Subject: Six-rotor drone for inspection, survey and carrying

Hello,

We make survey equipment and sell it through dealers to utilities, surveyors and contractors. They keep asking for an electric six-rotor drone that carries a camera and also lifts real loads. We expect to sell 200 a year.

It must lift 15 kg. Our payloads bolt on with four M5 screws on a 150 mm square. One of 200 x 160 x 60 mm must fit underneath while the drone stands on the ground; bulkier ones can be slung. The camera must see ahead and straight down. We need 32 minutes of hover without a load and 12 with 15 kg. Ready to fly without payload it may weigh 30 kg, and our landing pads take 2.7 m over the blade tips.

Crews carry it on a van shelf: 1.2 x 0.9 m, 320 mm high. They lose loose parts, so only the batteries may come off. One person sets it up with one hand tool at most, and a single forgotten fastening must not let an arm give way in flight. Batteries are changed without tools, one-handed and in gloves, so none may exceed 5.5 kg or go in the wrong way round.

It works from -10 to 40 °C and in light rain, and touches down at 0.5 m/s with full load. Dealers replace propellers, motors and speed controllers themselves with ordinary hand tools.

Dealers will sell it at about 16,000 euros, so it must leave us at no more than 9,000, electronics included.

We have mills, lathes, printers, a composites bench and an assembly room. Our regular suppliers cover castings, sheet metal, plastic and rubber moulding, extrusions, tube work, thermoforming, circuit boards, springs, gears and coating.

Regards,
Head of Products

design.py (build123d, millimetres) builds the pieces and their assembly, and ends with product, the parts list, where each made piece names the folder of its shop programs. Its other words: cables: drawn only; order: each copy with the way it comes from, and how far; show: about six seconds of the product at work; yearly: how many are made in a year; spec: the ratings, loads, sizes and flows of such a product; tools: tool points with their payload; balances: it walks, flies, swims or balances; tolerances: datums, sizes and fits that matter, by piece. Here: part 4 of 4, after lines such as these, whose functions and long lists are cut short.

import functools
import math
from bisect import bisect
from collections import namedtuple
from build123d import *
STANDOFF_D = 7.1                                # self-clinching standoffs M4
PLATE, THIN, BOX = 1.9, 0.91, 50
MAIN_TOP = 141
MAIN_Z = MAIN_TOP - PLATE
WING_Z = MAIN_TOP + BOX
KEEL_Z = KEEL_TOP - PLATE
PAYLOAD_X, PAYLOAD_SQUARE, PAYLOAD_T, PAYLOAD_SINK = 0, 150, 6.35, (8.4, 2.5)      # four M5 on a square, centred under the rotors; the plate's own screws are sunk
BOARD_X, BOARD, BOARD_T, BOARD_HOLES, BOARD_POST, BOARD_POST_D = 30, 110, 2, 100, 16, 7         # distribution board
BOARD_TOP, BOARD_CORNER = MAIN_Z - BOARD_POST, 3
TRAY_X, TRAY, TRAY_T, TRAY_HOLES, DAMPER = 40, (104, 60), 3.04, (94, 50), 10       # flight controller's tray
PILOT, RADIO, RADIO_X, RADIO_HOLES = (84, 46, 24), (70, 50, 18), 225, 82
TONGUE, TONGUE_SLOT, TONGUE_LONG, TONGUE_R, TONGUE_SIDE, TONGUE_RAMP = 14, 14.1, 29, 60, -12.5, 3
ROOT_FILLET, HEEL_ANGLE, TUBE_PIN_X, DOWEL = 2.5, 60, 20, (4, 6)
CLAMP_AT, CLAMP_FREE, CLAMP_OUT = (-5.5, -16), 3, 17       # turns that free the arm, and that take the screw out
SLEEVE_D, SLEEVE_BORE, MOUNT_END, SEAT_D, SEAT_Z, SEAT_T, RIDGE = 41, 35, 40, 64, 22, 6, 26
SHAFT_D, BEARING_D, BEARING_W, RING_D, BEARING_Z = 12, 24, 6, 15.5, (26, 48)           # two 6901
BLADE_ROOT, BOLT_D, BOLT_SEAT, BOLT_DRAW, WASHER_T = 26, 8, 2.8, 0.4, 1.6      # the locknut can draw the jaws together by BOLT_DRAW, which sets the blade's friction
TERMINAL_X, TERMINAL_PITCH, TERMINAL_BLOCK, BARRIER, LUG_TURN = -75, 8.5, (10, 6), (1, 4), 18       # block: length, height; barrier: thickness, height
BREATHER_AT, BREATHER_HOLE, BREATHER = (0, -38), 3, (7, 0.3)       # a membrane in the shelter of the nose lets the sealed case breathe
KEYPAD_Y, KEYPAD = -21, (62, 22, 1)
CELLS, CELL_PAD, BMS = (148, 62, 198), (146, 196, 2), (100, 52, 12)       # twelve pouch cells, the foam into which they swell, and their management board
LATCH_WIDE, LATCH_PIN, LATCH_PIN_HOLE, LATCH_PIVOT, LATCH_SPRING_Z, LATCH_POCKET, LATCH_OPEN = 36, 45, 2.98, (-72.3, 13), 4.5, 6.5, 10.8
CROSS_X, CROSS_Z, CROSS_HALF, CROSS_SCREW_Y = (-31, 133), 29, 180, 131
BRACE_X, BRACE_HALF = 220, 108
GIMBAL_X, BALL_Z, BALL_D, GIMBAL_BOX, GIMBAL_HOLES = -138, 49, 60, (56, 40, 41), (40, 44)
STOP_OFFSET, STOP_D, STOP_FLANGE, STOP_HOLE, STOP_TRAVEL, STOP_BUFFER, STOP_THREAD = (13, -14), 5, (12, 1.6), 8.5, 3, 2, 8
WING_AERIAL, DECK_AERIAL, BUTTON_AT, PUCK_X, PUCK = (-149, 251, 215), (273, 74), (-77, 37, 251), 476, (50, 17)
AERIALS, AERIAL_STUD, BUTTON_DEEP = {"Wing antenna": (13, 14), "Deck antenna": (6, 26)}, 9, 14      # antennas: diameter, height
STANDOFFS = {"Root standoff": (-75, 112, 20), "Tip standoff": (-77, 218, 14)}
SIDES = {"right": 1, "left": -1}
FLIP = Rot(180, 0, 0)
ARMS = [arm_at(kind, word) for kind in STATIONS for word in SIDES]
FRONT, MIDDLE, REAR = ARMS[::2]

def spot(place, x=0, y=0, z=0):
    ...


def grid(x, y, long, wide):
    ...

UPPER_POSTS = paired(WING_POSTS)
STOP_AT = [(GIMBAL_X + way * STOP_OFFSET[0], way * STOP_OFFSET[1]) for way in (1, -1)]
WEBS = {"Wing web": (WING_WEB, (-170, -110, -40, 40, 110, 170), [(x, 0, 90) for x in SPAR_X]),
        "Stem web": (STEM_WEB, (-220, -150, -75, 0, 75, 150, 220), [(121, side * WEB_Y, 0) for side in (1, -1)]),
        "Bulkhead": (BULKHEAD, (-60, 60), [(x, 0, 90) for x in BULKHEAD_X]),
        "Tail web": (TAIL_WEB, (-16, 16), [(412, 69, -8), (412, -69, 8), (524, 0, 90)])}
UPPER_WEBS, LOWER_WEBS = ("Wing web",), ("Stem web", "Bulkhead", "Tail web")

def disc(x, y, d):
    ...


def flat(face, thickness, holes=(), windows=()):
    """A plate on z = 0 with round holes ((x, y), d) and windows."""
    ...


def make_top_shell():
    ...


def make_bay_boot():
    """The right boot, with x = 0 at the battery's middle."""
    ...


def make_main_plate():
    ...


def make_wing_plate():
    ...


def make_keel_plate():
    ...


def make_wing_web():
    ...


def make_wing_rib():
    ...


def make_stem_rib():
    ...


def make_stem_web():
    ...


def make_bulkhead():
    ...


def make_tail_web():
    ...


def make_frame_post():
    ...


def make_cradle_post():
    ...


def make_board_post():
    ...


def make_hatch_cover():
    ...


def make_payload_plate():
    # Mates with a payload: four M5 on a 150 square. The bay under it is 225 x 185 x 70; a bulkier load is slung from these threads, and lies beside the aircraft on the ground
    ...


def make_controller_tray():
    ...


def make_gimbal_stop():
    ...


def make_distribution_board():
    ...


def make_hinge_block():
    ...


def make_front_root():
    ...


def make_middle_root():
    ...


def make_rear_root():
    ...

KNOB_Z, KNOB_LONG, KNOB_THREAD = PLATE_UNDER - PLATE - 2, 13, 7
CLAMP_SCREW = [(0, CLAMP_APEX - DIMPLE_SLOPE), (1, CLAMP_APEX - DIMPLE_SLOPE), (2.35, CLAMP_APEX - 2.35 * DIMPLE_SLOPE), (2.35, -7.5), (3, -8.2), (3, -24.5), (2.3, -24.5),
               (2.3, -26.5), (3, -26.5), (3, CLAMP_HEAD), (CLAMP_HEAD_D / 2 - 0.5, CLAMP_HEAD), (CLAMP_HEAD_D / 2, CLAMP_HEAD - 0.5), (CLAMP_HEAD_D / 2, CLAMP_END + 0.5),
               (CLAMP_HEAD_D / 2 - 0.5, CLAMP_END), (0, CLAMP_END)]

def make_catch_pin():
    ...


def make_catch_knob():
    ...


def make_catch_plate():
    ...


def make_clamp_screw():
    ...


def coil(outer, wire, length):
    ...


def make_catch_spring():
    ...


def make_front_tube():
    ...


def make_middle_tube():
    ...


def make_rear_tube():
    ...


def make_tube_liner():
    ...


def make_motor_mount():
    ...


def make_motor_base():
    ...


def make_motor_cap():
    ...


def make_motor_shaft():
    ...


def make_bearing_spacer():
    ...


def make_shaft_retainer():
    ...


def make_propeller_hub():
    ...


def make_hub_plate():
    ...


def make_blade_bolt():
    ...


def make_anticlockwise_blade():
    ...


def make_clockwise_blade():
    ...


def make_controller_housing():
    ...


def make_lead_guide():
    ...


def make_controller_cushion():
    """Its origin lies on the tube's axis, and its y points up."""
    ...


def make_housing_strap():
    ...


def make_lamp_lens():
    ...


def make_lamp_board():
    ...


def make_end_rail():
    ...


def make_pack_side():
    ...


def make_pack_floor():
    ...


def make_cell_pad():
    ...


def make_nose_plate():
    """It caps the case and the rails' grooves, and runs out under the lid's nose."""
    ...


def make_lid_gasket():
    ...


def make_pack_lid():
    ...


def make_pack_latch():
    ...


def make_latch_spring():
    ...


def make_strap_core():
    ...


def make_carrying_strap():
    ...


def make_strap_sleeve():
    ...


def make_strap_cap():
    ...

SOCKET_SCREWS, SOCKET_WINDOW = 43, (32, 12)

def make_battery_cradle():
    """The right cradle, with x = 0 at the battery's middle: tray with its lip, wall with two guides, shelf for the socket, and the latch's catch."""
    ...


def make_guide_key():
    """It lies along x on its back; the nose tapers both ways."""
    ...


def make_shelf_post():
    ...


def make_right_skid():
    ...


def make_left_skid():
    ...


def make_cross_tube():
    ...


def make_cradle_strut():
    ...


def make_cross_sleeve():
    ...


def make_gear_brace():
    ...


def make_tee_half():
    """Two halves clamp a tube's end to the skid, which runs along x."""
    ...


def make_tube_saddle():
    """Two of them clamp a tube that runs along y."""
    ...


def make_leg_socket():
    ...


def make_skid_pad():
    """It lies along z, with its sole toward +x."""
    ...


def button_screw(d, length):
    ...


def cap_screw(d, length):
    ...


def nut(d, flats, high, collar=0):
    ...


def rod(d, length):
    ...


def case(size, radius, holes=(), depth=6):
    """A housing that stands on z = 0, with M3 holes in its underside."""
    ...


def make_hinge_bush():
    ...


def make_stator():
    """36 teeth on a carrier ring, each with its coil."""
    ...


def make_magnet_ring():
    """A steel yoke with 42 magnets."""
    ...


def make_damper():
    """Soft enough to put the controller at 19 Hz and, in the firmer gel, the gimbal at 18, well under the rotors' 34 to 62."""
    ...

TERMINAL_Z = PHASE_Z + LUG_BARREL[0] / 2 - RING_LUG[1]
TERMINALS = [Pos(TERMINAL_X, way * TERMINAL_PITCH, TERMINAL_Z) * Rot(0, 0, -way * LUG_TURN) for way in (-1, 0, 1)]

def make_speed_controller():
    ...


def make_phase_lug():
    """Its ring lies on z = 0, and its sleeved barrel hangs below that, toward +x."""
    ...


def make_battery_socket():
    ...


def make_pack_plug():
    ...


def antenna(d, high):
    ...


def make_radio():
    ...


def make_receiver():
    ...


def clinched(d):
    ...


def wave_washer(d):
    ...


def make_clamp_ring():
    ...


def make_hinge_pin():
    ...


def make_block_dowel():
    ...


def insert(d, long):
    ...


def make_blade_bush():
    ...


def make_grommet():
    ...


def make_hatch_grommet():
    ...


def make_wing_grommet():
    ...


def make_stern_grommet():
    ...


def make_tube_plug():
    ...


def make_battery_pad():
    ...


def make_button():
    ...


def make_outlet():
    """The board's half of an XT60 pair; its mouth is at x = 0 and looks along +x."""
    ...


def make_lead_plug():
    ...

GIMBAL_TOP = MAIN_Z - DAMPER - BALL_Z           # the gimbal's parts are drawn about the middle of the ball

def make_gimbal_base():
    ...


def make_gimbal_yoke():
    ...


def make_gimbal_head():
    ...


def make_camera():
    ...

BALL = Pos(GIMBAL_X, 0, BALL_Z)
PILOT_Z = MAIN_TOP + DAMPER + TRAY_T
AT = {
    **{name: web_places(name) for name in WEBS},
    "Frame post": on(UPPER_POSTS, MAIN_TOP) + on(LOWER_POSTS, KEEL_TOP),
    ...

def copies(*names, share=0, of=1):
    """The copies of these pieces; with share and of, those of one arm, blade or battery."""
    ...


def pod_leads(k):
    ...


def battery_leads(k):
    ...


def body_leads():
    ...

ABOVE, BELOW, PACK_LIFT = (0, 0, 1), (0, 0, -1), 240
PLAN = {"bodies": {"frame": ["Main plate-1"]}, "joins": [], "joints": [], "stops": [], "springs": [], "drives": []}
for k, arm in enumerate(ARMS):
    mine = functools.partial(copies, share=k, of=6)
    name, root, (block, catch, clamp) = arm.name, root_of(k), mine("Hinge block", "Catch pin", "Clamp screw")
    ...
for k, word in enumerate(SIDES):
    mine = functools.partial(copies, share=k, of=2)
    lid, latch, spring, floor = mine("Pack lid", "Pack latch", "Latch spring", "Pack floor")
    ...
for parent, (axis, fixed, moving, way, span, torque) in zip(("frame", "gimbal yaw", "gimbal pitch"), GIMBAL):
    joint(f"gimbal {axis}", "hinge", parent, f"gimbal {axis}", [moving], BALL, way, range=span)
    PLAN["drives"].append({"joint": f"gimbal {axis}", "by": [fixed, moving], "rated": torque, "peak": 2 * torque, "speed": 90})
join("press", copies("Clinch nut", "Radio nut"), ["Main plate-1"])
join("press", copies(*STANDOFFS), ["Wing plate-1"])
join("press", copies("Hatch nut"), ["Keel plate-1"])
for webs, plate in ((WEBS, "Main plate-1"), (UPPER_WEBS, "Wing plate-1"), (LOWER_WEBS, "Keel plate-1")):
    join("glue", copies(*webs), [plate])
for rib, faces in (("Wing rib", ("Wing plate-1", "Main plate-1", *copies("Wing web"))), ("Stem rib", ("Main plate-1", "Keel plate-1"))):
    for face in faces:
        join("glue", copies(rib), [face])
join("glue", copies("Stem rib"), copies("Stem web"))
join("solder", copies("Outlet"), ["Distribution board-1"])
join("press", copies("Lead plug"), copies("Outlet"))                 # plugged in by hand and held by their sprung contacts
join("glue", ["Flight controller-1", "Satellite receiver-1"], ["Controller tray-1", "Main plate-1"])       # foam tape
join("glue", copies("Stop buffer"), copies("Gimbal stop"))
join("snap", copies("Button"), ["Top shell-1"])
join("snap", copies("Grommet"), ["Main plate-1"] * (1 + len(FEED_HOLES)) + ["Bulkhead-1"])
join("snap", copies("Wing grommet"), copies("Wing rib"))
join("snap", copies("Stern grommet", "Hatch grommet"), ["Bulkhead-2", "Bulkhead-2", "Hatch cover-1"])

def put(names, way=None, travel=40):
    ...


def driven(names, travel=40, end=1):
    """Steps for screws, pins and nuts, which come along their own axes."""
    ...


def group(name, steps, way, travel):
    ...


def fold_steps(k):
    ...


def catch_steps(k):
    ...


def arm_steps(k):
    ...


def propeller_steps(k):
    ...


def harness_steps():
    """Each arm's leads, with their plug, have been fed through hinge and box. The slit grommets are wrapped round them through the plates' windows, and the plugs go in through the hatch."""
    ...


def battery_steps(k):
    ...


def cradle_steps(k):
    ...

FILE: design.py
def gear_steps():
    pads, halves = copies("Skid pad"), copies("Tee half")
    skids = [step for k, word in enumerate(SIDES) for skid in [f"{word.title()} skid-1"]
             for step in group(f"{word} skid", [put([skid]), {"put": pads[2 * k:2 * k + 2], "along": skid}, *driven([f"Tube plug-{k + 1}"], 20)], BELOW, 140)]
    sleeves = copies("Cross sleeve")
    crosses = [step for k, strut in enumerate(copies("Cradle strut"))
               for step in group(f"strut {k + 1}", [put([strut]), put([sleeves[k]], ABOVE), *driven([f"Strut plug-{k + 1}"], 20)], BELOW, 40)]
    crosses += group("cross tube", [put(["Cross tube-1"]), put(sleeves[2:], ABOVE)], BELOW, 40)
    return [put(copies("Leg socket"), BELOW), *driven(copies("Leg screw, thread lock")), *driven(copies("Leg locknut"), 15),
            put(copies("Tube saddle", of=2), BELOW), put(["Gear brace-1"], BELOW, 90),
            *skids, put(copies("Tube saddle", share=1, of=2), BELOW), *driven(copies("Saddle screw, thread lock")),
            *crosses, *driven(copies("Cross screw")), *driven(copies("Cross locknut")),
            *driven(halves[::2]), *driven(halves[1::2]), *driven(copies("Tee screw")), *driven(copies("Tee locknut"))]


def order():
    posts, grommets = copies("Frame post"), copies("Grommet")
    damper_screws, board_screws = copies("Damper screw, thread lock"), copies("Board screw, thread lock")
    every_arm = lambda steps: [step for k in range(len(ARMS)) for step in steps(k)]
    return [put(["Main plate-1"]), put(copies("Clinch nut", "Radio nut"), BELOW), put(grommets[:-1], ABOVE),
            put(["Satellite receiver-1"], ABOVE), put(copies("Shelf post"), ABOVE), *driven(copies("Shelf screw, thread lock")[:2]),
            *group("controller", [put(["Controller tray-1"]), put(copies("Damper"), BELOW), put(["Flight controller-1"], ABOVE)], ABOVE, 40), *driven(damper_screws[:4]),
            put(copies("Board post"), BELOW), *driven(board_screws[:4]), *every_arm(fold_steps),
            put(posts[len(UPPER_POSTS):] + copies("Cradle post", "Stem rib"), BELOW), put(posts[:len(UPPER_POSTS)], ABOVE, 60), *driven(copies("Main plate screw, thread lock")),
            *[put(copies(name), ABOVE, 60) for name in (*UPPER_WEBS, "Wing rib")], *[put(copies(name), BELOW, 60) for name in LOWER_WEBS], *driven(grommets[-1:], 10),
            *group("wing plate", [put(["Wing plate-1"]), put(copies(*STANDOFFS), BELOW)], ABOVE, 40), *driven(copies("Wing screw, thread lock", "Tie bolt, thread lock"), 70),
            *group("keel", [put(["Keel plate-1"]), put(copies("Hatch nut"), ABOVE)], BELOW, 60), *driven(copies("Keel screw, thread lock")),
            # In the frame's jig, which lines up the arms, the dowel holes are now drilled and reamed through plates and blocks
            *driven(copies("Block dowel"), 20), *every_arm(catch_steps), put(copies("Clamp ring"), BELOW), put(copies("Clamp screw"), BELOW),
            put(["Radio-1"], ABOVE), *driven(copies("Radio screw, thread lock")),
            *group("board", [put(["Distribution board-1"]), put(copies("Outlet"), BELOW)], BELOW, 60), *driven(board_screws[4:], 60),
            *every_arm(arm_steps), *harness_steps(), put(copies("Bay boot"), ABOVE, 80), *cradle_steps(0), *cradle_steps(1),
            *group("hatch", [put(["Hatch cover-1"]), put(copies("Hatch grommet"), BELOW)], BELOW, 40), *driven(copies("Hatch screw, thread lock")),
            put(["Payload plate-1"], BELOW), *driven(copies("Payload screw, thread lock")), *gear_steps(),
            *group("gimbal", [put(["Gimbal base-1", "Gimbal yoke-1", "Gimbal head-1", "Camera-1"]), put(copies("Gimbal damper"), ABOVE)], BELOW, 60), *driven(damper_screws[4:], 70),
            *[step for bush, buffer in zip(copies("Gimbal stop"), copies("Stop buffer")) for step in group(bush.lower(), [put([bush]), put([buffer], BELOW, 20)], ABOVE, 70)],
            *driven(copies("Stop screw, thread lock"), 70),
            *group("shell", [put(["Top shell-1"]), put(copies(*AERIALS, "Button"), ABOVE), *driven(copies("Antenna nut"), 15)], ABOVE, 130),
            *driven(copies("Shell washer")), *driven(copies("Shell screw")), *every_arm(propeller_steps), *battery_steps(0), *battery_steps(1)]


def made(name, material="aluminium 6061-T6", finish="black anodised", **more):
    return {name: {"folder": name.lower().replace(" ", "_"), "material": material, "finish": finish, **more}}


def standard(size, *names, finish="blackened steel"):
    return {name: {"bought": size, **({"finish": finish} if finish else {})} for name in names}


def unit(name, description, grams, finish="black plastic", **more):
    return {name: {"bought": description, "grams": grams, "finish": finish, **more}}


def thread(male, d, pitch, at, start, end):
    return {"male": male, "d": d, "pitch": pitch, "from": [*at, start], "to": [*at, end]}


def spun(turns):
    return {f"{arm.name} rotor": 360 * turns * arm.spin for arm in ARMS}


if __name__ == "__main__":
    m3x6, m3x8, m3x12, m3x25, m5x10 = (button_screw(*size) for size in ((3, 6), (3, 8), (3, 12), (3, 25), (5, 10)))
    m4x8, m4x10, m4x12, m4x25 = (button_screw(4, length) for length in (8, 10, 12, 25))
    cap_m3x16, cap_m4x12, cap_m4x20, cap_m4x30, cap_m4x35, cap_m5x65 = (cap_screw(*size) for size in ((3, 16), (4, 12), (4, 20), (4, 30), (4, 35), (5, 65)))
    locknut_m3, locknut_m4, locknut_m5, antenna_nut = nut(3, 5.5, 2.4, 1.6), nut(4, 7, 3.2, 1.8), nut(5, 8, 4.7, 1.5), nut(6, 10, 3)
    wing_web, wing_rib, stem_web, bulkhead = make_wing_web(), make_wing_rib(), make_stem_web(), make_bulkhead()
    tail_web, frame_post, stem_rib, cradle_post = make_tail_web(), make_frame_post(), make_stem_rib(), make_cradle_post()
    clinch_nut, hatch_nut, shell_washer, hatch_grommet = clinched(4), clinched(3), wave_washer(4), make_hatch_grommet()
    board_post, outlet, lead_plug, damper = make_board_post(), make_outlet(), make_lead_plug(), make_damper()
    grommet, wing_grommet, stern_grommet, wing_antenna = make_grommet(), make_wing_grommet(), make_stern_grommet(), antenna(*AERIALS["Wing antenna"])
    deck_antenna, button, hinge_block, front_root = antenna(*AERIALS["Deck antenna"]), make_button(), make_hinge_block(), make_front_root()
    middle_root, rear_root, tube_dowel, hinge_pin = make_middle_root(), make_rear_root(), rod(*DOWEL), make_hinge_pin()
    hinge_bush, catch_pin, catch_spring, catch_knob = make_hinge_bush(), make_catch_pin(), make_catch_spring(), make_catch_knob()
    clamp_screw, clamp_ring, front_tube, middle_tube = make_clamp_screw(), make_clamp_ring(), make_front_tube(), make_middle_tube()
    rear_tube, motor_mount, controller_housing, motor_base = make_rear_tube(), make_motor_mount(), make_controller_housing(), make_motor_base()
    stator, mount_dowel, speed_controller, housing_strap = make_stator(), rod(*DOWEL), make_speed_controller(), make_housing_strap()
    lamp_lens, lamp_board, bearing_outer_ring = make_lamp_lens(), make_lamp_board(), coil(BEARING_D, 3.8, BEARING_W)
    bearing_inner_ring, motor_cap, motor_shaft, magnet_ring = coil(15.8, 1.9, BEARING_W), make_motor_cap(), make_motor_shaft(), make_magnet_ring()
    propeller_hub, bearing_spacer, shaft_retainer, hub_plate = make_propeller_hub(), make_bearing_spacer(), make_shaft_retainer(), make_hub_plate()
    blade_bolt, blade_washer, anticlockwise_blade = make_blade_bolt(), coil(16, 3.8, WASHER_T), make_anticlockwise_blade()
    clockwise_blade, battery_cradle, battery_pad = make_clockwise_blade(), make_battery_cradle(), make_battery_pad()
    battery_socket, socket_washer, shelf_post, pack_floor = make_battery_socket(), wave_washer(3), make_shelf_post(), make_pack_floor()
    end_rail, pack_side, cell_block, management_board = make_end_rail(), make_pack_side(), case(CELLS, 3), case(BMS, 2)
    pack_lid, pack_latch, lid_washer, pack_plug = make_pack_lid(), make_pack_latch(), wave_washer(3), make_pack_plug()
    keypad, strap_insert, carrying_strap, strap_cap = case(KEYPAD, 3), insert(4, 8), make_carrying_strap(), make_strap_cap()
    latch_pin, latch_spring, cradle_strut, cross_sleeve = rod(3, LATCH_PIN), make_latch_spring(), make_cradle_strut(), make_cross_sleeve()
    tee_half, skid_pad, tube_plug, tube_saddle = make_tee_half(), make_skid_pad(), make_tube_plug(), make_tube_saddle()
    leg_socket, block_dowel, blade_bush, bay_boot = make_leg_socket(), make_block_dowel(), make_blade_bush(), make_bay_boot()
    guide_key, cell_pad, nose_plate, nose_insert = make_guide_key(), make_cell_pad(), make_nose_plate(), insert(3, 6)
    strap_core, strap_sleeve, lead_guide = make_strap_core(), make_strap_sleeve(), make_lead_guide()
    tube_liner, catch_plate, controller_cushion, phase_lug = make_tube_liner(), make_catch_plate(), make_controller_cushion(), make_phase_lug()
    gimbal_stop, stop_buffer = make_gimbal_stop(), coil(STOP_FLANGE[0], (STOP_FLANGE[0] - STOP_D) / 2, STOP_BUFFER)
    lid_gasket, pack_vent = make_lid_gasket(), flat(disc(0, 0, BREATHER[0]), BREATHER[1])
    root_standoff, tip_standoff = (coil(STANDOFF_D, STANDOFF_D / 2 - 2, long) for *_, long in STANDOFFS.values())
    assembly = Compound(children=[
        Location() * make_top_shell(),  # Top shell-1
        Pos(0, 0, MAIN_Z) * make_main_plate(),  # Main plate-1
        Pos(0, 0, WING_Z) * make_wing_plate(),  # Wing plate-1
        Pos(0, 0, KEEL_Z) * make_keel_plate(),  # Keel plate-1
        Pos(0, 0, KEEL_Z - PAYLOAD_T) * make_payload_plate(),  # Payload plate-1
        Pos(BOARD_X, 0, KEEL_Z - THIN) * make_hatch_cover(),  # Hatch cover-1
        Pos(BOARD_X, 0, BOARD_TOP) * FLIP * make_distribution_board(),  # Distribution board-1
        Pos(TRAY_X, 0, MAIN_TOP + DAMPER) * make_controller_tray(),  # Controller tray-1
        Pos(TRAY_X, 0, PILOT_Z) * case(PILOT, 4),  # Flight controller-1
        Pos(RADIO_X, 0, MAIN_TOP) * make_radio(),  # Radio-1
        Pos(PUCK_X, 0, MAIN_TOP) * make_receiver(),  # Satellite receiver-1
        BALL * make_gimbal_base(),  # Gimbal base-1
        BALL * make_gimbal_yoke(),  # Gimbal yoke-1
        BALL * make_gimbal_head(),  # Gimbal head-1
        BALL * Rot(0, -90, 0) * make_camera(),  # Camera-1
        Location() * make_right_skid(),  # Right skid-1
        Location() * make_left_skid(),  # Left skid-1
        Pos(CROSS_X[1], 0) * make_cross_tube(),  # Cross tube-1
        Pos(BRACE_X, 0) * make_gear_brace(),  # Gear brace-1
        *[place * wing_web for place in AT["Wing web"]],  # Wing web
        *[place * wing_rib for place in AT["Wing rib"]],  # Wing rib
        *[place * stem_web for place in AT["Stem web"]],  # Stem web
        *[place * bulkhead for place in AT["Bulkhead"]],  # Bulkhead
        *[place * tail_web for place in AT["Tail web"]],  # Tail web
        *[place * frame_post for place in AT["Frame post"]],  # Frame post
        *[place * stem_rib for place in AT["Stem rib"]],  # Stem rib
        *[place * cap_m5x65 for place in AT["Tie bolt, thread lock"]],  # Tie bolt, thread lock
        *[place * cradle_post for place in AT["Cradle post"]],  # Cradle post
        *[place * clinch_nut for place in AT["Clinch nut"]],  # Clinch nut
        *[place * root_standoff for place in AT["Root standoff"]],  # Root standoff
        *[place * tip_standoff for place in AT["Tip standoff"]],  # Tip standoff
        *[place * hatch_nut for place in AT["Hatch nut"]],  # Hatch nut
        *[place * m4x10 for place in AT["Main plate screw, thread lock"]],  # Main plate screw, thread lock
        *[place * m4x10 for place in AT["Wing screw, thread lock"]],  # Wing screw, thread lock
        *[place * m4x10 for place in AT["Keel screw, thread lock"]],  # Keel screw, thread lock
        *[place * m4x12 for place in AT["Payload screw, thread lock"]],  # Payload screw, thread lock
        *[place * shell_washer for place in AT["Shell washer"]],  # Shell washer
        *[place * m4x8 for place in AT["Shell screw"]],  # Shell screw
        *[place * m3x6 for place in AT["Hatch screw, thread lock"]],  # Hatch screw, thread lock
        *[place * hatch_grommet for place in AT["Hatch grommet"]],  # Hatch grommet
        *[place * board_post for place in AT["Board post"]],  # Board post
        *[place * m3x8 for place in AT["Board screw, thread lock"]],  # Board screw, thread lock
        *[place * outlet for place in AT["Outlet"]],  # Outlet
        *[place * lead_plug for place in AT["Lead plug"]],  # Lead plug
        *[place * damper for place in AT["Damper"]],  # Damper
        *[place * damper for place in AT["Gimbal damper"]],  # Gimbal damper
        *[place * gimbal_stop for place in AT["Gimbal stop"]],  # Gimbal stop
        *[place * stop_buffer for place in AT["Stop buffer"]],  # Stop buffer
        *[place * m3x25 for place in AT["Stop screw, thread lock"]],  # Stop screw, thread lock
        *[place * m3x6 for place in AT["Damper screw, thread lock"]],  # Damper screw, thread lock
        *[place * grommet for place in AT["Grommet"]],  # Grommet
        *[place * wing_grommet for place in AT["Wing grommet"]],  # Wing grommet
        *[place * stern_grommet for place in AT["Stern grommet"]],  # Stern grommet
        *[place * hatch_nut for place in AT["Radio nut"]],  # Radio nut
        *[place * m3x6 for place in AT["Radio screw, thread lock"]],  # Radio screw, thread lock
        *[place * wing_antenna for place in AT["Wing antenna"]],  # Wing antenna
        *[place * deck_antenna for place in AT["Deck antenna"]],  # Deck antenna
        *[place * antenna_nut for place in AT["Antenna nut"]],  # Antenna nut
        *[place * button for place in AT["Button"]],  # Button
        *[place * hinge_block for place in AT["Hinge block"]],  # Hinge block
        *[place * block_dowel for place in AT["Block dowel"]],  # Block dowel
        *[place * front_root for place in AT["Front root"]],  # Front root
        *[place * middle_root for place in AT["Middle root"]],  # Middle root
        *[place * rear_root for place in AT["Rear root"]],  # Rear root
        *[place * tube_dowel for place in AT["Tube dowel"]],  # Tube dowel
        *[place * hinge_pin for place in AT["Hinge pin"]],  # Hinge pin
        *[place * hinge_bush for place in AT["Hinge bush"]],  # Hinge bush
        *[place * catch_pin for place in AT["Catch pin"]],  # Catch pin
        *[place * catch_spring for place in AT["Catch spring"]],  # Catch spring
        *[place * catch_plate for place in AT["Catch plate"]],  # Catch plate
        *[place * m3x8 for place in AT["Catch screw, thread lock"]],  # Catch screw, thread lock
        *[place * catch_knob for place in AT["Catch knob"]],  # Catch knob
        *[place * clamp_screw for place in AT["Clamp screw"]],  # Clamp screw
        *[place * clamp_ring for place in AT["Clamp ring"]],  # Clamp ring
        *[place * front_tube for place in AT["Front tube"]],  # Front tube
        *[place * middle_tube for place in AT["Middle tube"]],  # Middle tube
        *[place * rear_tube for place in AT["Rear tube"]],  # Rear tube
        *[place * tube_liner for place in AT["Tube liner"]],  # Tube liner
        *[place * motor_mount for place in AT["Motor mount"]],  # Motor mount
        *[place * controller_housing for place in AT["Controller housing"]],  # Controller housing
        *[place * motor_base for place in AT["Motor base"]],  # Motor base
        *[place * stator for place in AT["Stator"]],  # Stator
        *[place * mount_dowel for place in AT["Mount dowel"]],  # Mount dowel
        *[place * cap_m4x20 for place in AT["Mount screw, thread lock"]],  # Mount screw, thread lock
        *[place * speed_controller for place in AT["Speed controller"]],  # Speed controller
        *[place * controller_cushion for place in AT["Controller cushion"]],  # Controller cushion
        *[place * phase_lug for place in AT["Phase lug"]],  # Phase lug
        *[place * m3x6 for place in AT["Terminal screw, thread lock"]],  # Terminal screw, thread lock
        *[place * lead_guide for place in AT["Lead guide"]],  # Lead guide
        *[place * m3x8 for place in AT["Lead guide screw"]],  # Lead guide screw
        *[place * housing_strap for place in AT["Housing strap"]],  # Housing strap
        *[place * cap_m3x16 for place in AT["Housing screw, thread lock"]],  # Housing screw, thread lock
        *[place * lamp_lens for place in AT["Lamp lens"]],  # Lamp lens
        *[place * lamp_board for place in AT["Lamp board"]],  # Lamp board
        *[place * cap_m4x12 for place in AT["Motor screw, thread lock"]],  # Motor screw, thread lock
        *[place * bearing_outer_ring for place in AT["Bearing outer ring"]],  # Bearing outer ring
        *[place * bearing_inner_ring for place in AT["Bearing inner ring"]],  # Bearing inner ring
        *[place * motor_cap for place in AT["Motor cap"]],  # Motor cap
        *[place * motor_shaft for place in AT["Motor shaft"]],  # Motor shaft
        *[place * magnet_ring for place in AT["Magnet ring"]],  # Magnet ring
        *[place * propeller_hub for place in AT["Propeller hub"]],  # Propeller hub
        *[place * bearing_spacer for place in AT["Bearing spacer"]],  # Bearing spacer
        *[place * shaft_retainer for place in AT["Shaft retainer"]],  # Shaft retainer
        *[place * m5x10 for place in AT["Retainer screw, thread lock"]],  # Retainer screw, thread lock
        *[place * hub_plate for place in AT["Hub plate"]],  # Hub plate
        *[place * cap_m4x35 for place in AT["Hub screw, thread lock"]],  # Hub screw, thread lock
        *[place * blade_bolt for place in AT["Blade bolt"]],  # Blade bolt
        *[place * blade_washer for place in AT["Blade washer"]],  # Blade washer
        *[place * blade_bush for place in AT["Blade bush"]],  # Blade bush
        *[place * locknut_m5 for place in AT["Blade locknut"]],  # Blade locknut
        *[place * anticlockwise_blade for place in AT["Anticlockwise blade"]],  # Anticlockwise blade
        *[place * clockwise_blade for place in AT["Clockwise blade"]],  # Clockwise blade
        *[place * battery_cradle for place in AT["Battery cradle"]],  # Battery cradle
        *[place * bay_boot for place in AT["Bay boot"]],  # Bay boot
        *[place * guide_key for place in AT["Guide key"]],  # Guide key
        *[place * m3x6 for place in AT["Guide screw, thread lock"]],  # Guide screw, thread lock
        *[place * hatch_nut for place in AT["Guide nut"]],  # Guide nut
        *[place * m3x8 for place in AT["Cradle screw, thread lock"]],  # Cradle screw, thread lock
        *[place * battery_pad for place in AT["Battery pad"]],  # Battery pad
        *[place * battery_socket for place in AT["Battery socket"]],  # Battery socket
        *[place * socket_washer for place in AT["Socket washer"]],  # Socket washer
        *[place * m3x6 for place in AT["Socket screw"]],  # Socket screw
        *[place * shelf_post for place in AT["Shelf post"]],  # Shelf post
        *[place * m3x8 for place in AT["Shelf screw, thread lock"]],  # Shelf screw, thread lock
        *[place * pack_floor for place in AT["Pack floor"]],  # Pack floor
        *[place * end_rail for place in AT["End rail"]],  # End rail
        *[place * pack_side for place in AT["Pack side"]],  # Pack side
        *[place * m3x6 for place in AT["Side screw, thread lock"]],  # Side screw, thread lock
        *[place * m3x8 for place in AT["Floor screw, thread lock"]],  # Floor screw, thread lock
        *[place * cell_block for place in AT["Cell block"]],  # Cell block
        *[place * cell_pad for place in AT["Cell pad"]],  # Cell pad
        *[place * management_board for place in AT["Management board"]],  # Management board
        *[place * pack_lid for place in AT["Pack lid"]],  # Pack lid
        *[place * pack_latch for place in AT["Pack latch"]],  # Pack latch
        *[place * lid_washer for place in AT["Lid washer"]],  # Lid washer
        *[place * m3x12 for place in AT["Lid screw"]],  # Lid screw
        *[place * pack_plug for place in AT["Pack plug"]],  # Pack plug
        *[place * nose_plate for place in AT["Nose plate"]],  # Nose plate
        *[place * lid_gasket for place in AT["Lid gasket"]],  # Lid gasket
        *[place * pack_vent for place in AT["Pack vent"]],  # Pack vent
        *[place * nose_insert for place in AT["Nose insert"]],  # Nose insert
        *[place * m3x8 for place in AT["Nose screw, thread lock"]],  # Nose screw, thread lock
        *[place * keypad for place in AT["Keypad"]],  # Keypad
        *[place * strap_insert for place in AT["Strap insert"]],  # Strap insert
        *[place * strap_sleeve for place in AT["Strap sleeve"]],  # Strap sleeve
        *[place * strap_core for place in AT["Strap core"]],  # Strap core
        *[place * carrying_strap for place in AT["Carrying strap"]],  # Carrying strap
        *[place * strap_cap for place in AT["Strap cap"]],  # Strap cap
        *[place * m4x10 for place in AT["Strap screw, thread lock"]],  # Strap screw, thread lock
        *[place * latch_pin for place in AT["Latch pin"]],  # Latch pin
        *[place * latch_spring for place in AT["Latch spring"]],  # Latch spring
        *[place * cradle_strut for place in AT["Cradle strut"]],  # Cradle strut
        *[place * tube_plug for place in AT["Strut plug"]],  # Strut plug
        *[place * cross_sleeve for place in AT["Cross sleeve"]],  # Cross sleeve
        *[place * m4x25 for place in AT["Cross screw"]],  # Cross screw
        *[place * locknut_m4 for place in AT["Cross locknut"]],  # Cross locknut
        *[place * tee_half for place in AT["Tee half"]],  # Tee half
        *[place * m3x12 for place in AT["Tee screw"]],  # Tee screw
        *[place * locknut_m3 for place in AT["Tee locknut"]],  # Tee locknut
        *[place * skid_pad for place in AT["Skid pad"]],  # Skid pad
        *[place * tube_plug for place in AT["Tube plug"]],  # Tube plug
        *[place * tube_saddle for place in AT["Tube saddle"]],  # Tube saddle
        *[place * cap_m4x30 for place in AT["Saddle screw, thread lock"]],  # Saddle screw, thread lock
        *[place * leg_socket for place in AT["Leg socket"]],  # Leg socket
        *[place * m4x12 for place in AT["Leg screw, thread lock"]],  # Leg screw, thread lock
        *[place * locknut_m4 for place in AT["Leg locknut"]],  # Leg locknut
    ])

GIMBAL_UNIT = "three-axis gimbal camera 12 V 8 W with direct-drive motors and magnetic encoders"
product = {
    "name": "Industrial hexacopter drone",
    "yearly": 200,
    "balances": True,
    "pieces": {
        **made("Top shell", "ASA", "#242426 plastic"),
        **{name: piece for name in (*WEBS, "Wing rib", "Stem rib", "Main plate", "Wing plate", "Keel plate", "Frame post", "Cradle post", "Board post", "Hatch cover", "Payload plate", "Controller tray", "Shelf post",
                                    "Front tube", "Middle tube", "Tube liner", "Catch plate", "Gimbal stop", "Motor mount", "Controller housing", "Housing strap", "Motor base", "Motor cap", "Bearing spacer",
                                    "Shaft retainer", "Propeller hub", "Hub plate", "Pack floor", "Pack side", "Right skid", "Left skid", "Cross tube", "Gear brace",
                                    "Tube saddle", "Leg socket", "End rail", "Cross sleeve", "Cradle strut", "Nose plate") for piece in made(name).values()},
        **made("Front root", "aluminium 7075-T6"), **made("Middle root", "aluminium 7075-T6"), **made("Rear root", "aluminium 7075-T6"), **made("Rear tube", "aluminium 7075-T6"),
        **made("Hinge block", "aluminium 7075-T6", threads=[thread(False, 6, 1, CLAMP_AT, way * BOX / 2, way * TONGUE_SLOT / 2) for way in (1, -1)]),
        **made("Catch pin", "stainless steel 303", "stainless steel", threads=[thread(True, 4, 0.7, (0, 0), KNOB_Z, KNOB_Z - KNOB_THREAD)]),
        **made("Catch knob", threads=[thread(False, 4, 0.7, (0, 0), 0, -KNOB_LONG)]),

        **made("Clamp screw", "stainless steel 420", "stainless steel", threads=[thread(True, 6, 1, (0, 0), CLAMP_SCREW[3][1], CLAMP_SCREW[5][1])]),
        **made("Catch spring", "stainless steel 304", "stainless steel"), **made("Latch spring", "stainless steel 304", "stainless steel"),
        **made("Motor shaft", "stainless steel 303", "stainless steel"), **made("Blade bolt", "stainless steel 303", "stainless steel"),
        **made("Anticlockwise blade", "PA6-GF30", "#28282a plastic"), **made("Clockwise blade", "PA6-GF30", "#28282a plastic"), **made("Tee half", "PA6-GF30", "black plastic"),
        **made("Lamp lens", "PC", "#6fe01e plastic"), **made("Lamp board", "FR4", "white plastic"), **made("Distribution board", "FR4", "#1f6b35 plastic"),
        **made("Battery cradle", "aluminium 5052-H32"), **made("Pack lid", "PC-ABS V0", "black plastic"), **made("Pack latch", finish="aluminium"), **made("Strap cap", finish="aluminium"),
        **made("Carrying strap", "rubber EPDM", "#b4b4b4 rubber"), **made("Skid pad", "rubber EPDM", "#8c8c8c rubber"), **made("Bay boot", "rubber EPDM", "black rubber"),
        **made("Strap core", "stainless spring steel 301", "stainless steel", flexible=True), **made("Strap sleeve", "stainless steel 304", "stainless steel"),
        **made("Guide key", "acetal (POM)", "black plastic"), **made("Lead guide", "acetal (POM)", "black plastic"), **made("Cell pad", "foam", "black rubber"),
        **made("Lid gasket", "foam", "black rubber"), **made("Controller cushion", "rubber EPDM", "black rubber"),

        **standard("ISO7380 M3x6", "Hatch screw, thread lock", "Damper screw, thread lock", "Radio screw, thread lock", "Socket screw", "Side screw, thread lock",
                   "Guide screw, thread lock", "Terminal screw, thread lock"),
        **standard("ISO7380 M3x8", "Board screw, thread lock", "Cradle screw, thread lock", "Shelf screw, thread lock", "Floor screw, thread lock", "Catch screw, thread lock",
                   "Nose screw, thread lock", "Lead guide screw"),
        **standard("ISO7380 M3x12", "Tee screw", "Lid screw"), **standard("ISO7380 M3x25", "Stop screw, thread lock"), **standard("ISO7380 M4x8", "Shell screw"),
        **standard("ISO7380 M4x10", "Main plate screw, thread lock", "Wing screw, thread lock", "Keel screw, thread lock", "Strap screw, thread lock"),
        **standard("ISO7380 M4x12", "Leg screw, thread lock", "Payload screw, thread lock"), **standard("ISO7380 M4x25", "Cross screw"),
        **standard("ISO7380 M5x10", "Retainer screw, thread lock"), **standard("ISO4762 M3x16", "Housing screw, thread lock"), **standard("ISO4762 M4x12", "Motor screw, thread lock"),
        **standard("ISO4762 M4x20", "Mount screw, thread lock"), **standard("ISO4762 M4x30", "Saddle screw, thread lock"),
        **standard("ISO4762 M4x35", "Hub screw, thread lock"), **standard("ISO4762 M5x65", "Tie bolt, thread lock"),
        **standard("ISO10511 M3", "Tee locknut"), **standard("ISO10511 M4", "Cross locknut", "Leg locknut"), **standard("ISO7040 M5", "Blade locknut"), **standard("ISO4035 M6x0.75", "Antenna nut"),
        **{name: {"bought": f"STANDOFF M4x{long}"} for name, (*_, long) in STANDOFFS.items()},
        **standard("CLINCH M4", "Clinch nut", finish=None), **standard("CLINCH M3", "Hatch nut", "Guide nut", "Radio nut", finish=None), **standard("INSERT M3x6", "Nose insert", finish=None),
        **standard("INSERT M4x8", "Strap insert", finish=None), **standard("ISO2338 4x6", "Mount dowel", "Tube dowel"), **standard("ORING 6x2.5", "Clamp ring", finish=None),
        **standard("DIN137 M3", "Lid washer", "Socket washer"),
        **standard("DIN137 M4", "Shell washer"), **standard("NYLON M8", "Blade washer", finish="black plastic"), **standard("FOOT 10x3", "Battery pad", finish=None),
        **standard("BEARING 6901", "Bearing outer ring", "Bearing inner ring", finish=None),

        **unit("Hinge pin", "pull dowel ISO 8735 8 m6 x 50, hardened stainless steel", 18, "stainless steel", material="stainless steel 420"),
        **unit("Block dowel", "pull dowel 5 m6 x 10 with an M3 thread and an air flat, hardened stainless steel", 1.3, "stainless steel", material="stainless steel 420"),
        **unit("Latch pin", "grooved pin ISO 8745 3 x 45, stainless steel", 2.5, "stainless steel", material="stainless steel 304"),       # drawn without its three ridges
        **unit("Hinge bush", "flanged bronze bush 8 x 10 x 10, flange 15 x 1", 3, "bronze", material="phosphor bronze"),
        **unit("Blade bush", "plain bronze bush 8 x 10 x 8", 2, "bronze", material="phosphor bronze"),
        **unit("Stator", "frameless outrunner motor 8120, 100 rpm/V, 44.4 V, 65 A peak, 36 slots, 42 poles, sensorless", 400, "copper"),
        **unit("Magnet ring", "frameless outrunner motor 8120, 100 rpm/V, 44.4 V, 65 A peak, 36 slots, 42 poles, sensorless", 140, "black paint"),
        **unit("Speed controller", "potted brushless speed controller 12S 80 A, sensorless, CAN, with three M3 motor terminals and 12 V lamp output", 65,
               threads=[thread(False, 3, 0.5, spot(terminal)[:2], TERMINAL_Z, TERMINAL_Z - TERMINAL_BLOCK[1]) for terminal in TERMINALS]),
        **unit("Phase lug", "tinned copper ring lug M3 for 14 AWG, with a shrunk sleeve", 0.8, "silver", material="copper"),
        **unit("Cell block", "semi-solid lithium-ion battery 12S 44.4 V 22 Ah 10 C in an insulating wrap, with thermistors", 3850, "silver"),
        **unit("Management board", "battery management module 12S 200 A with protection, fuse, balancing, anti-spark switch, current sensing and CAN", 120),
        **unit("Keypad", "membrane keypad with power key and charge lamps", 3, "#b4b4b4 plastic"),
        **unit("Pack vent", "self-adhesive vent 7 mm, acrylic membrane on a nylon fleece, IP67", 0.1, "white plastic", material="PA6"),
        **unit("Pack plug", "flanged blade battery plug 2-pole 200 A with CAN pins", 30),
        **unit("Battery socket", "drained blade battery socket 2-pole 200 A with CAN pins and floating contacts", 35, threads=[thread(False, 3, 0.5, (way * SOCKET_SCREWS / 2, 0), 0, 6) for way in (1, -1)]),
        **unit("Outlet", "XT60PW board connector 60 A", 5, "yellow plastic"), **unit("Lead plug", "XT60 cable connector 60 A", 4, "yellow plastic"),
        **unit("Flight controller", "flight controller 5 V 5 W with three inertial sensors and barometer", 110),
        **unit("Radio", "control and video radio 12 V 8 W with four antenna ports and two mounting ears", 80),
        **unit("Satellite receiver", "satellite receiver with compass 5 V 1 W", 35, "#a8a8a8 plastic"),
        **unit("Wing antenna", "stub antenna 2.4 GHz, M6 x 0.75 bulkhead", 6, threads=[thread(True, 6, 0.75, (0, 0), 0, -AERIAL_STUD)]),
        **unit("Deck antenna", "rod antenna 5.8 GHz, M6 x 0.75 bulkhead", 4, threads=[thread(True, 6, 0.75, (0, 0), 0, -AERIAL_STUD)]),
        **unit("Grommet", "rubber grommet for a 12 mm hole in 2 mm sheet", 1, "black rubber", material="rubber"),
        **unit("Hatch grommet", "blind rubber grommet for a 12 mm hole in 1 mm sheet, pierced for a payload's lead", 1, "black rubber", material="rubber"),
        **unit("Wing grommet", "slit rubber grommet that grips six leads, for a 25 mm hole in a 9.5 mm wall", 7, "black rubber", material="rubber"),
        **unit("Stern grommet", "slit rubber grommet that grips three leads, for a 20 mm hole in 2 mm sheet", 3, "black rubber", material="rubber"),
        **{name: piece for name in ("Tube plug", "Strut plug") for piece in unit(name, "ribbed end plug for a tube of 17.5 x 2", 2, material="LDPE").values()},
        **unit("Button", "sealed snap-in push button 10 mm, 5 V", 4),
        **{name: piece for name, rate in (("Damper", 0.6), ("Gimbal damper", 1.2))
           for piece in unit(name, f"silicone gel vibration damper 10 x 10, {rate} N/mm, M3 male and female", 3, "black rubber",
                             threads=[thread(False, 3, 0.5, (0, 0), 0, 5), thread(True, 3, 0.5, (0, 0), DAMPER, DAMPER + 4)]).values()},
        **unit("Stop buffer", "flat rubber washer 5 x 12 x 2", 0.2, "black rubber", material="rubber EPDM"),
        **unit("Gimbal base", GIMBAL_UNIT, 150, threads=[*[thread(False, 3, 0.5, at, GIMBAL_TOP, GIMBAL_TOP - 5) for at in grid(0, 0, *GIMBAL_HOLES)],
                                                         *[thread(False, 3, 0.5, (x - GIMBAL_X, y), GIMBAL_TOP, GIMBAL_TOP - STOP_THREAD) for x, y in STOP_AT]]),
        **unit("Gimbal yoke", GIMBAL_UNIT, 90), **unit("Gimbal head", GIMBAL_UNIT, 100), **unit("Camera", GIMBAL_UNIT, 40),
    },
    **PLAN,
    # Supply: two packs of 44.4 V 22 Ah in parallel, each through its management board, plug, socket and two 8 AWG leads to the distribution board; 130 A in loaded hover, 360 A peak.
    #   44.4 V: an XT60 outlet and two 12 AWG leads to each speed controller (22 A in hover, 60 A peak); three 14 AWG phase leads with ring lugs to its stator; a two-core lead to its lamp.
    #   5 V 2.4 A from either of two converters on the board: flight controller, and through it the satellite receiver and the two buttons. 12 V 1 A from a converter each: radio, gimbal.
    #   Fuses: 10 A for the payload socket, which breaks 10 kA, and 2 A for each converter, which breaks 1.5 kA at 350 V; the packs can drive about 1.5 kA into a short.
    #   Signals from the flight controller: a CAN lead to each speed controller, each battery (which reports its current and charge), the receiver, the radio and the gimbal.
    #   A video lead runs from the gimbal to the radio, and coaxial leads join the radio to its four antennas.
    #   Stop: the arming button or the transmitter stops all six controllers; the key on each pack opens its switch; pulling both packs isolates the aircraft.
    #   The sleeves that guard the leads at folds, windows and slots, the lugs at the battery sockets, and the plugs of signal, lamp and coaxial leads aren't drawn
    "cables": [*[c for k in range(len(ARMS)) for c in pod_leads(k)], *battery_leads(0), *battery_leads(1), *body_leads()],
    "order": order(),
    # The dowel holes are the last step of blocks and plates: one drill and one reamer go through both, in the frame's jig
    "tolerances": {"together": [["Hinge block", plate] for plate in ("Wing plate", "Main plate", "Keel plate")]},
    "tools": [{"on": "Payload plate-1", "at": [PAYLOAD_X, 0, KEEL_Z - PAYLOAD_T], "payload_kg": 15}],
    "show": [{"move": {**spun(1), "gimbal yaw": 0}, "seconds": 1.5}, {"light": True, "seconds": 0.3},
             {"move": {**spun(4), "gimbal yaw": 100, "gimbal pitch": -70, "gimbal roll": 20}, "seconds": 2, "steady": True},
             {"move": {**spun(7), "gimbal yaw": -60, "gimbal pitch": 0, "gimbal roll": -20}, "seconds": 2, "steady": True}],
    # The blades are sized for 150 N at 3700 rpm, and the longest arm is proved with twice that; the motor's peak torque gives 140 N.
    # Empty, the aircraft hovers at 2050 rpm on 3 kW; loaded, at 2550 rpm
    "spec": {"grams": 26800, "volts": 44.4, "watts": 3000, "run_hours": 0.53, "use": "outdoor", "rpm": 2550,
             "loads": [{"on": "Motor mount-3", "newtons": 300, "way": ABOVE, "at": spot(MIDDLE.pod, z=SEAT_Z)}]},
}
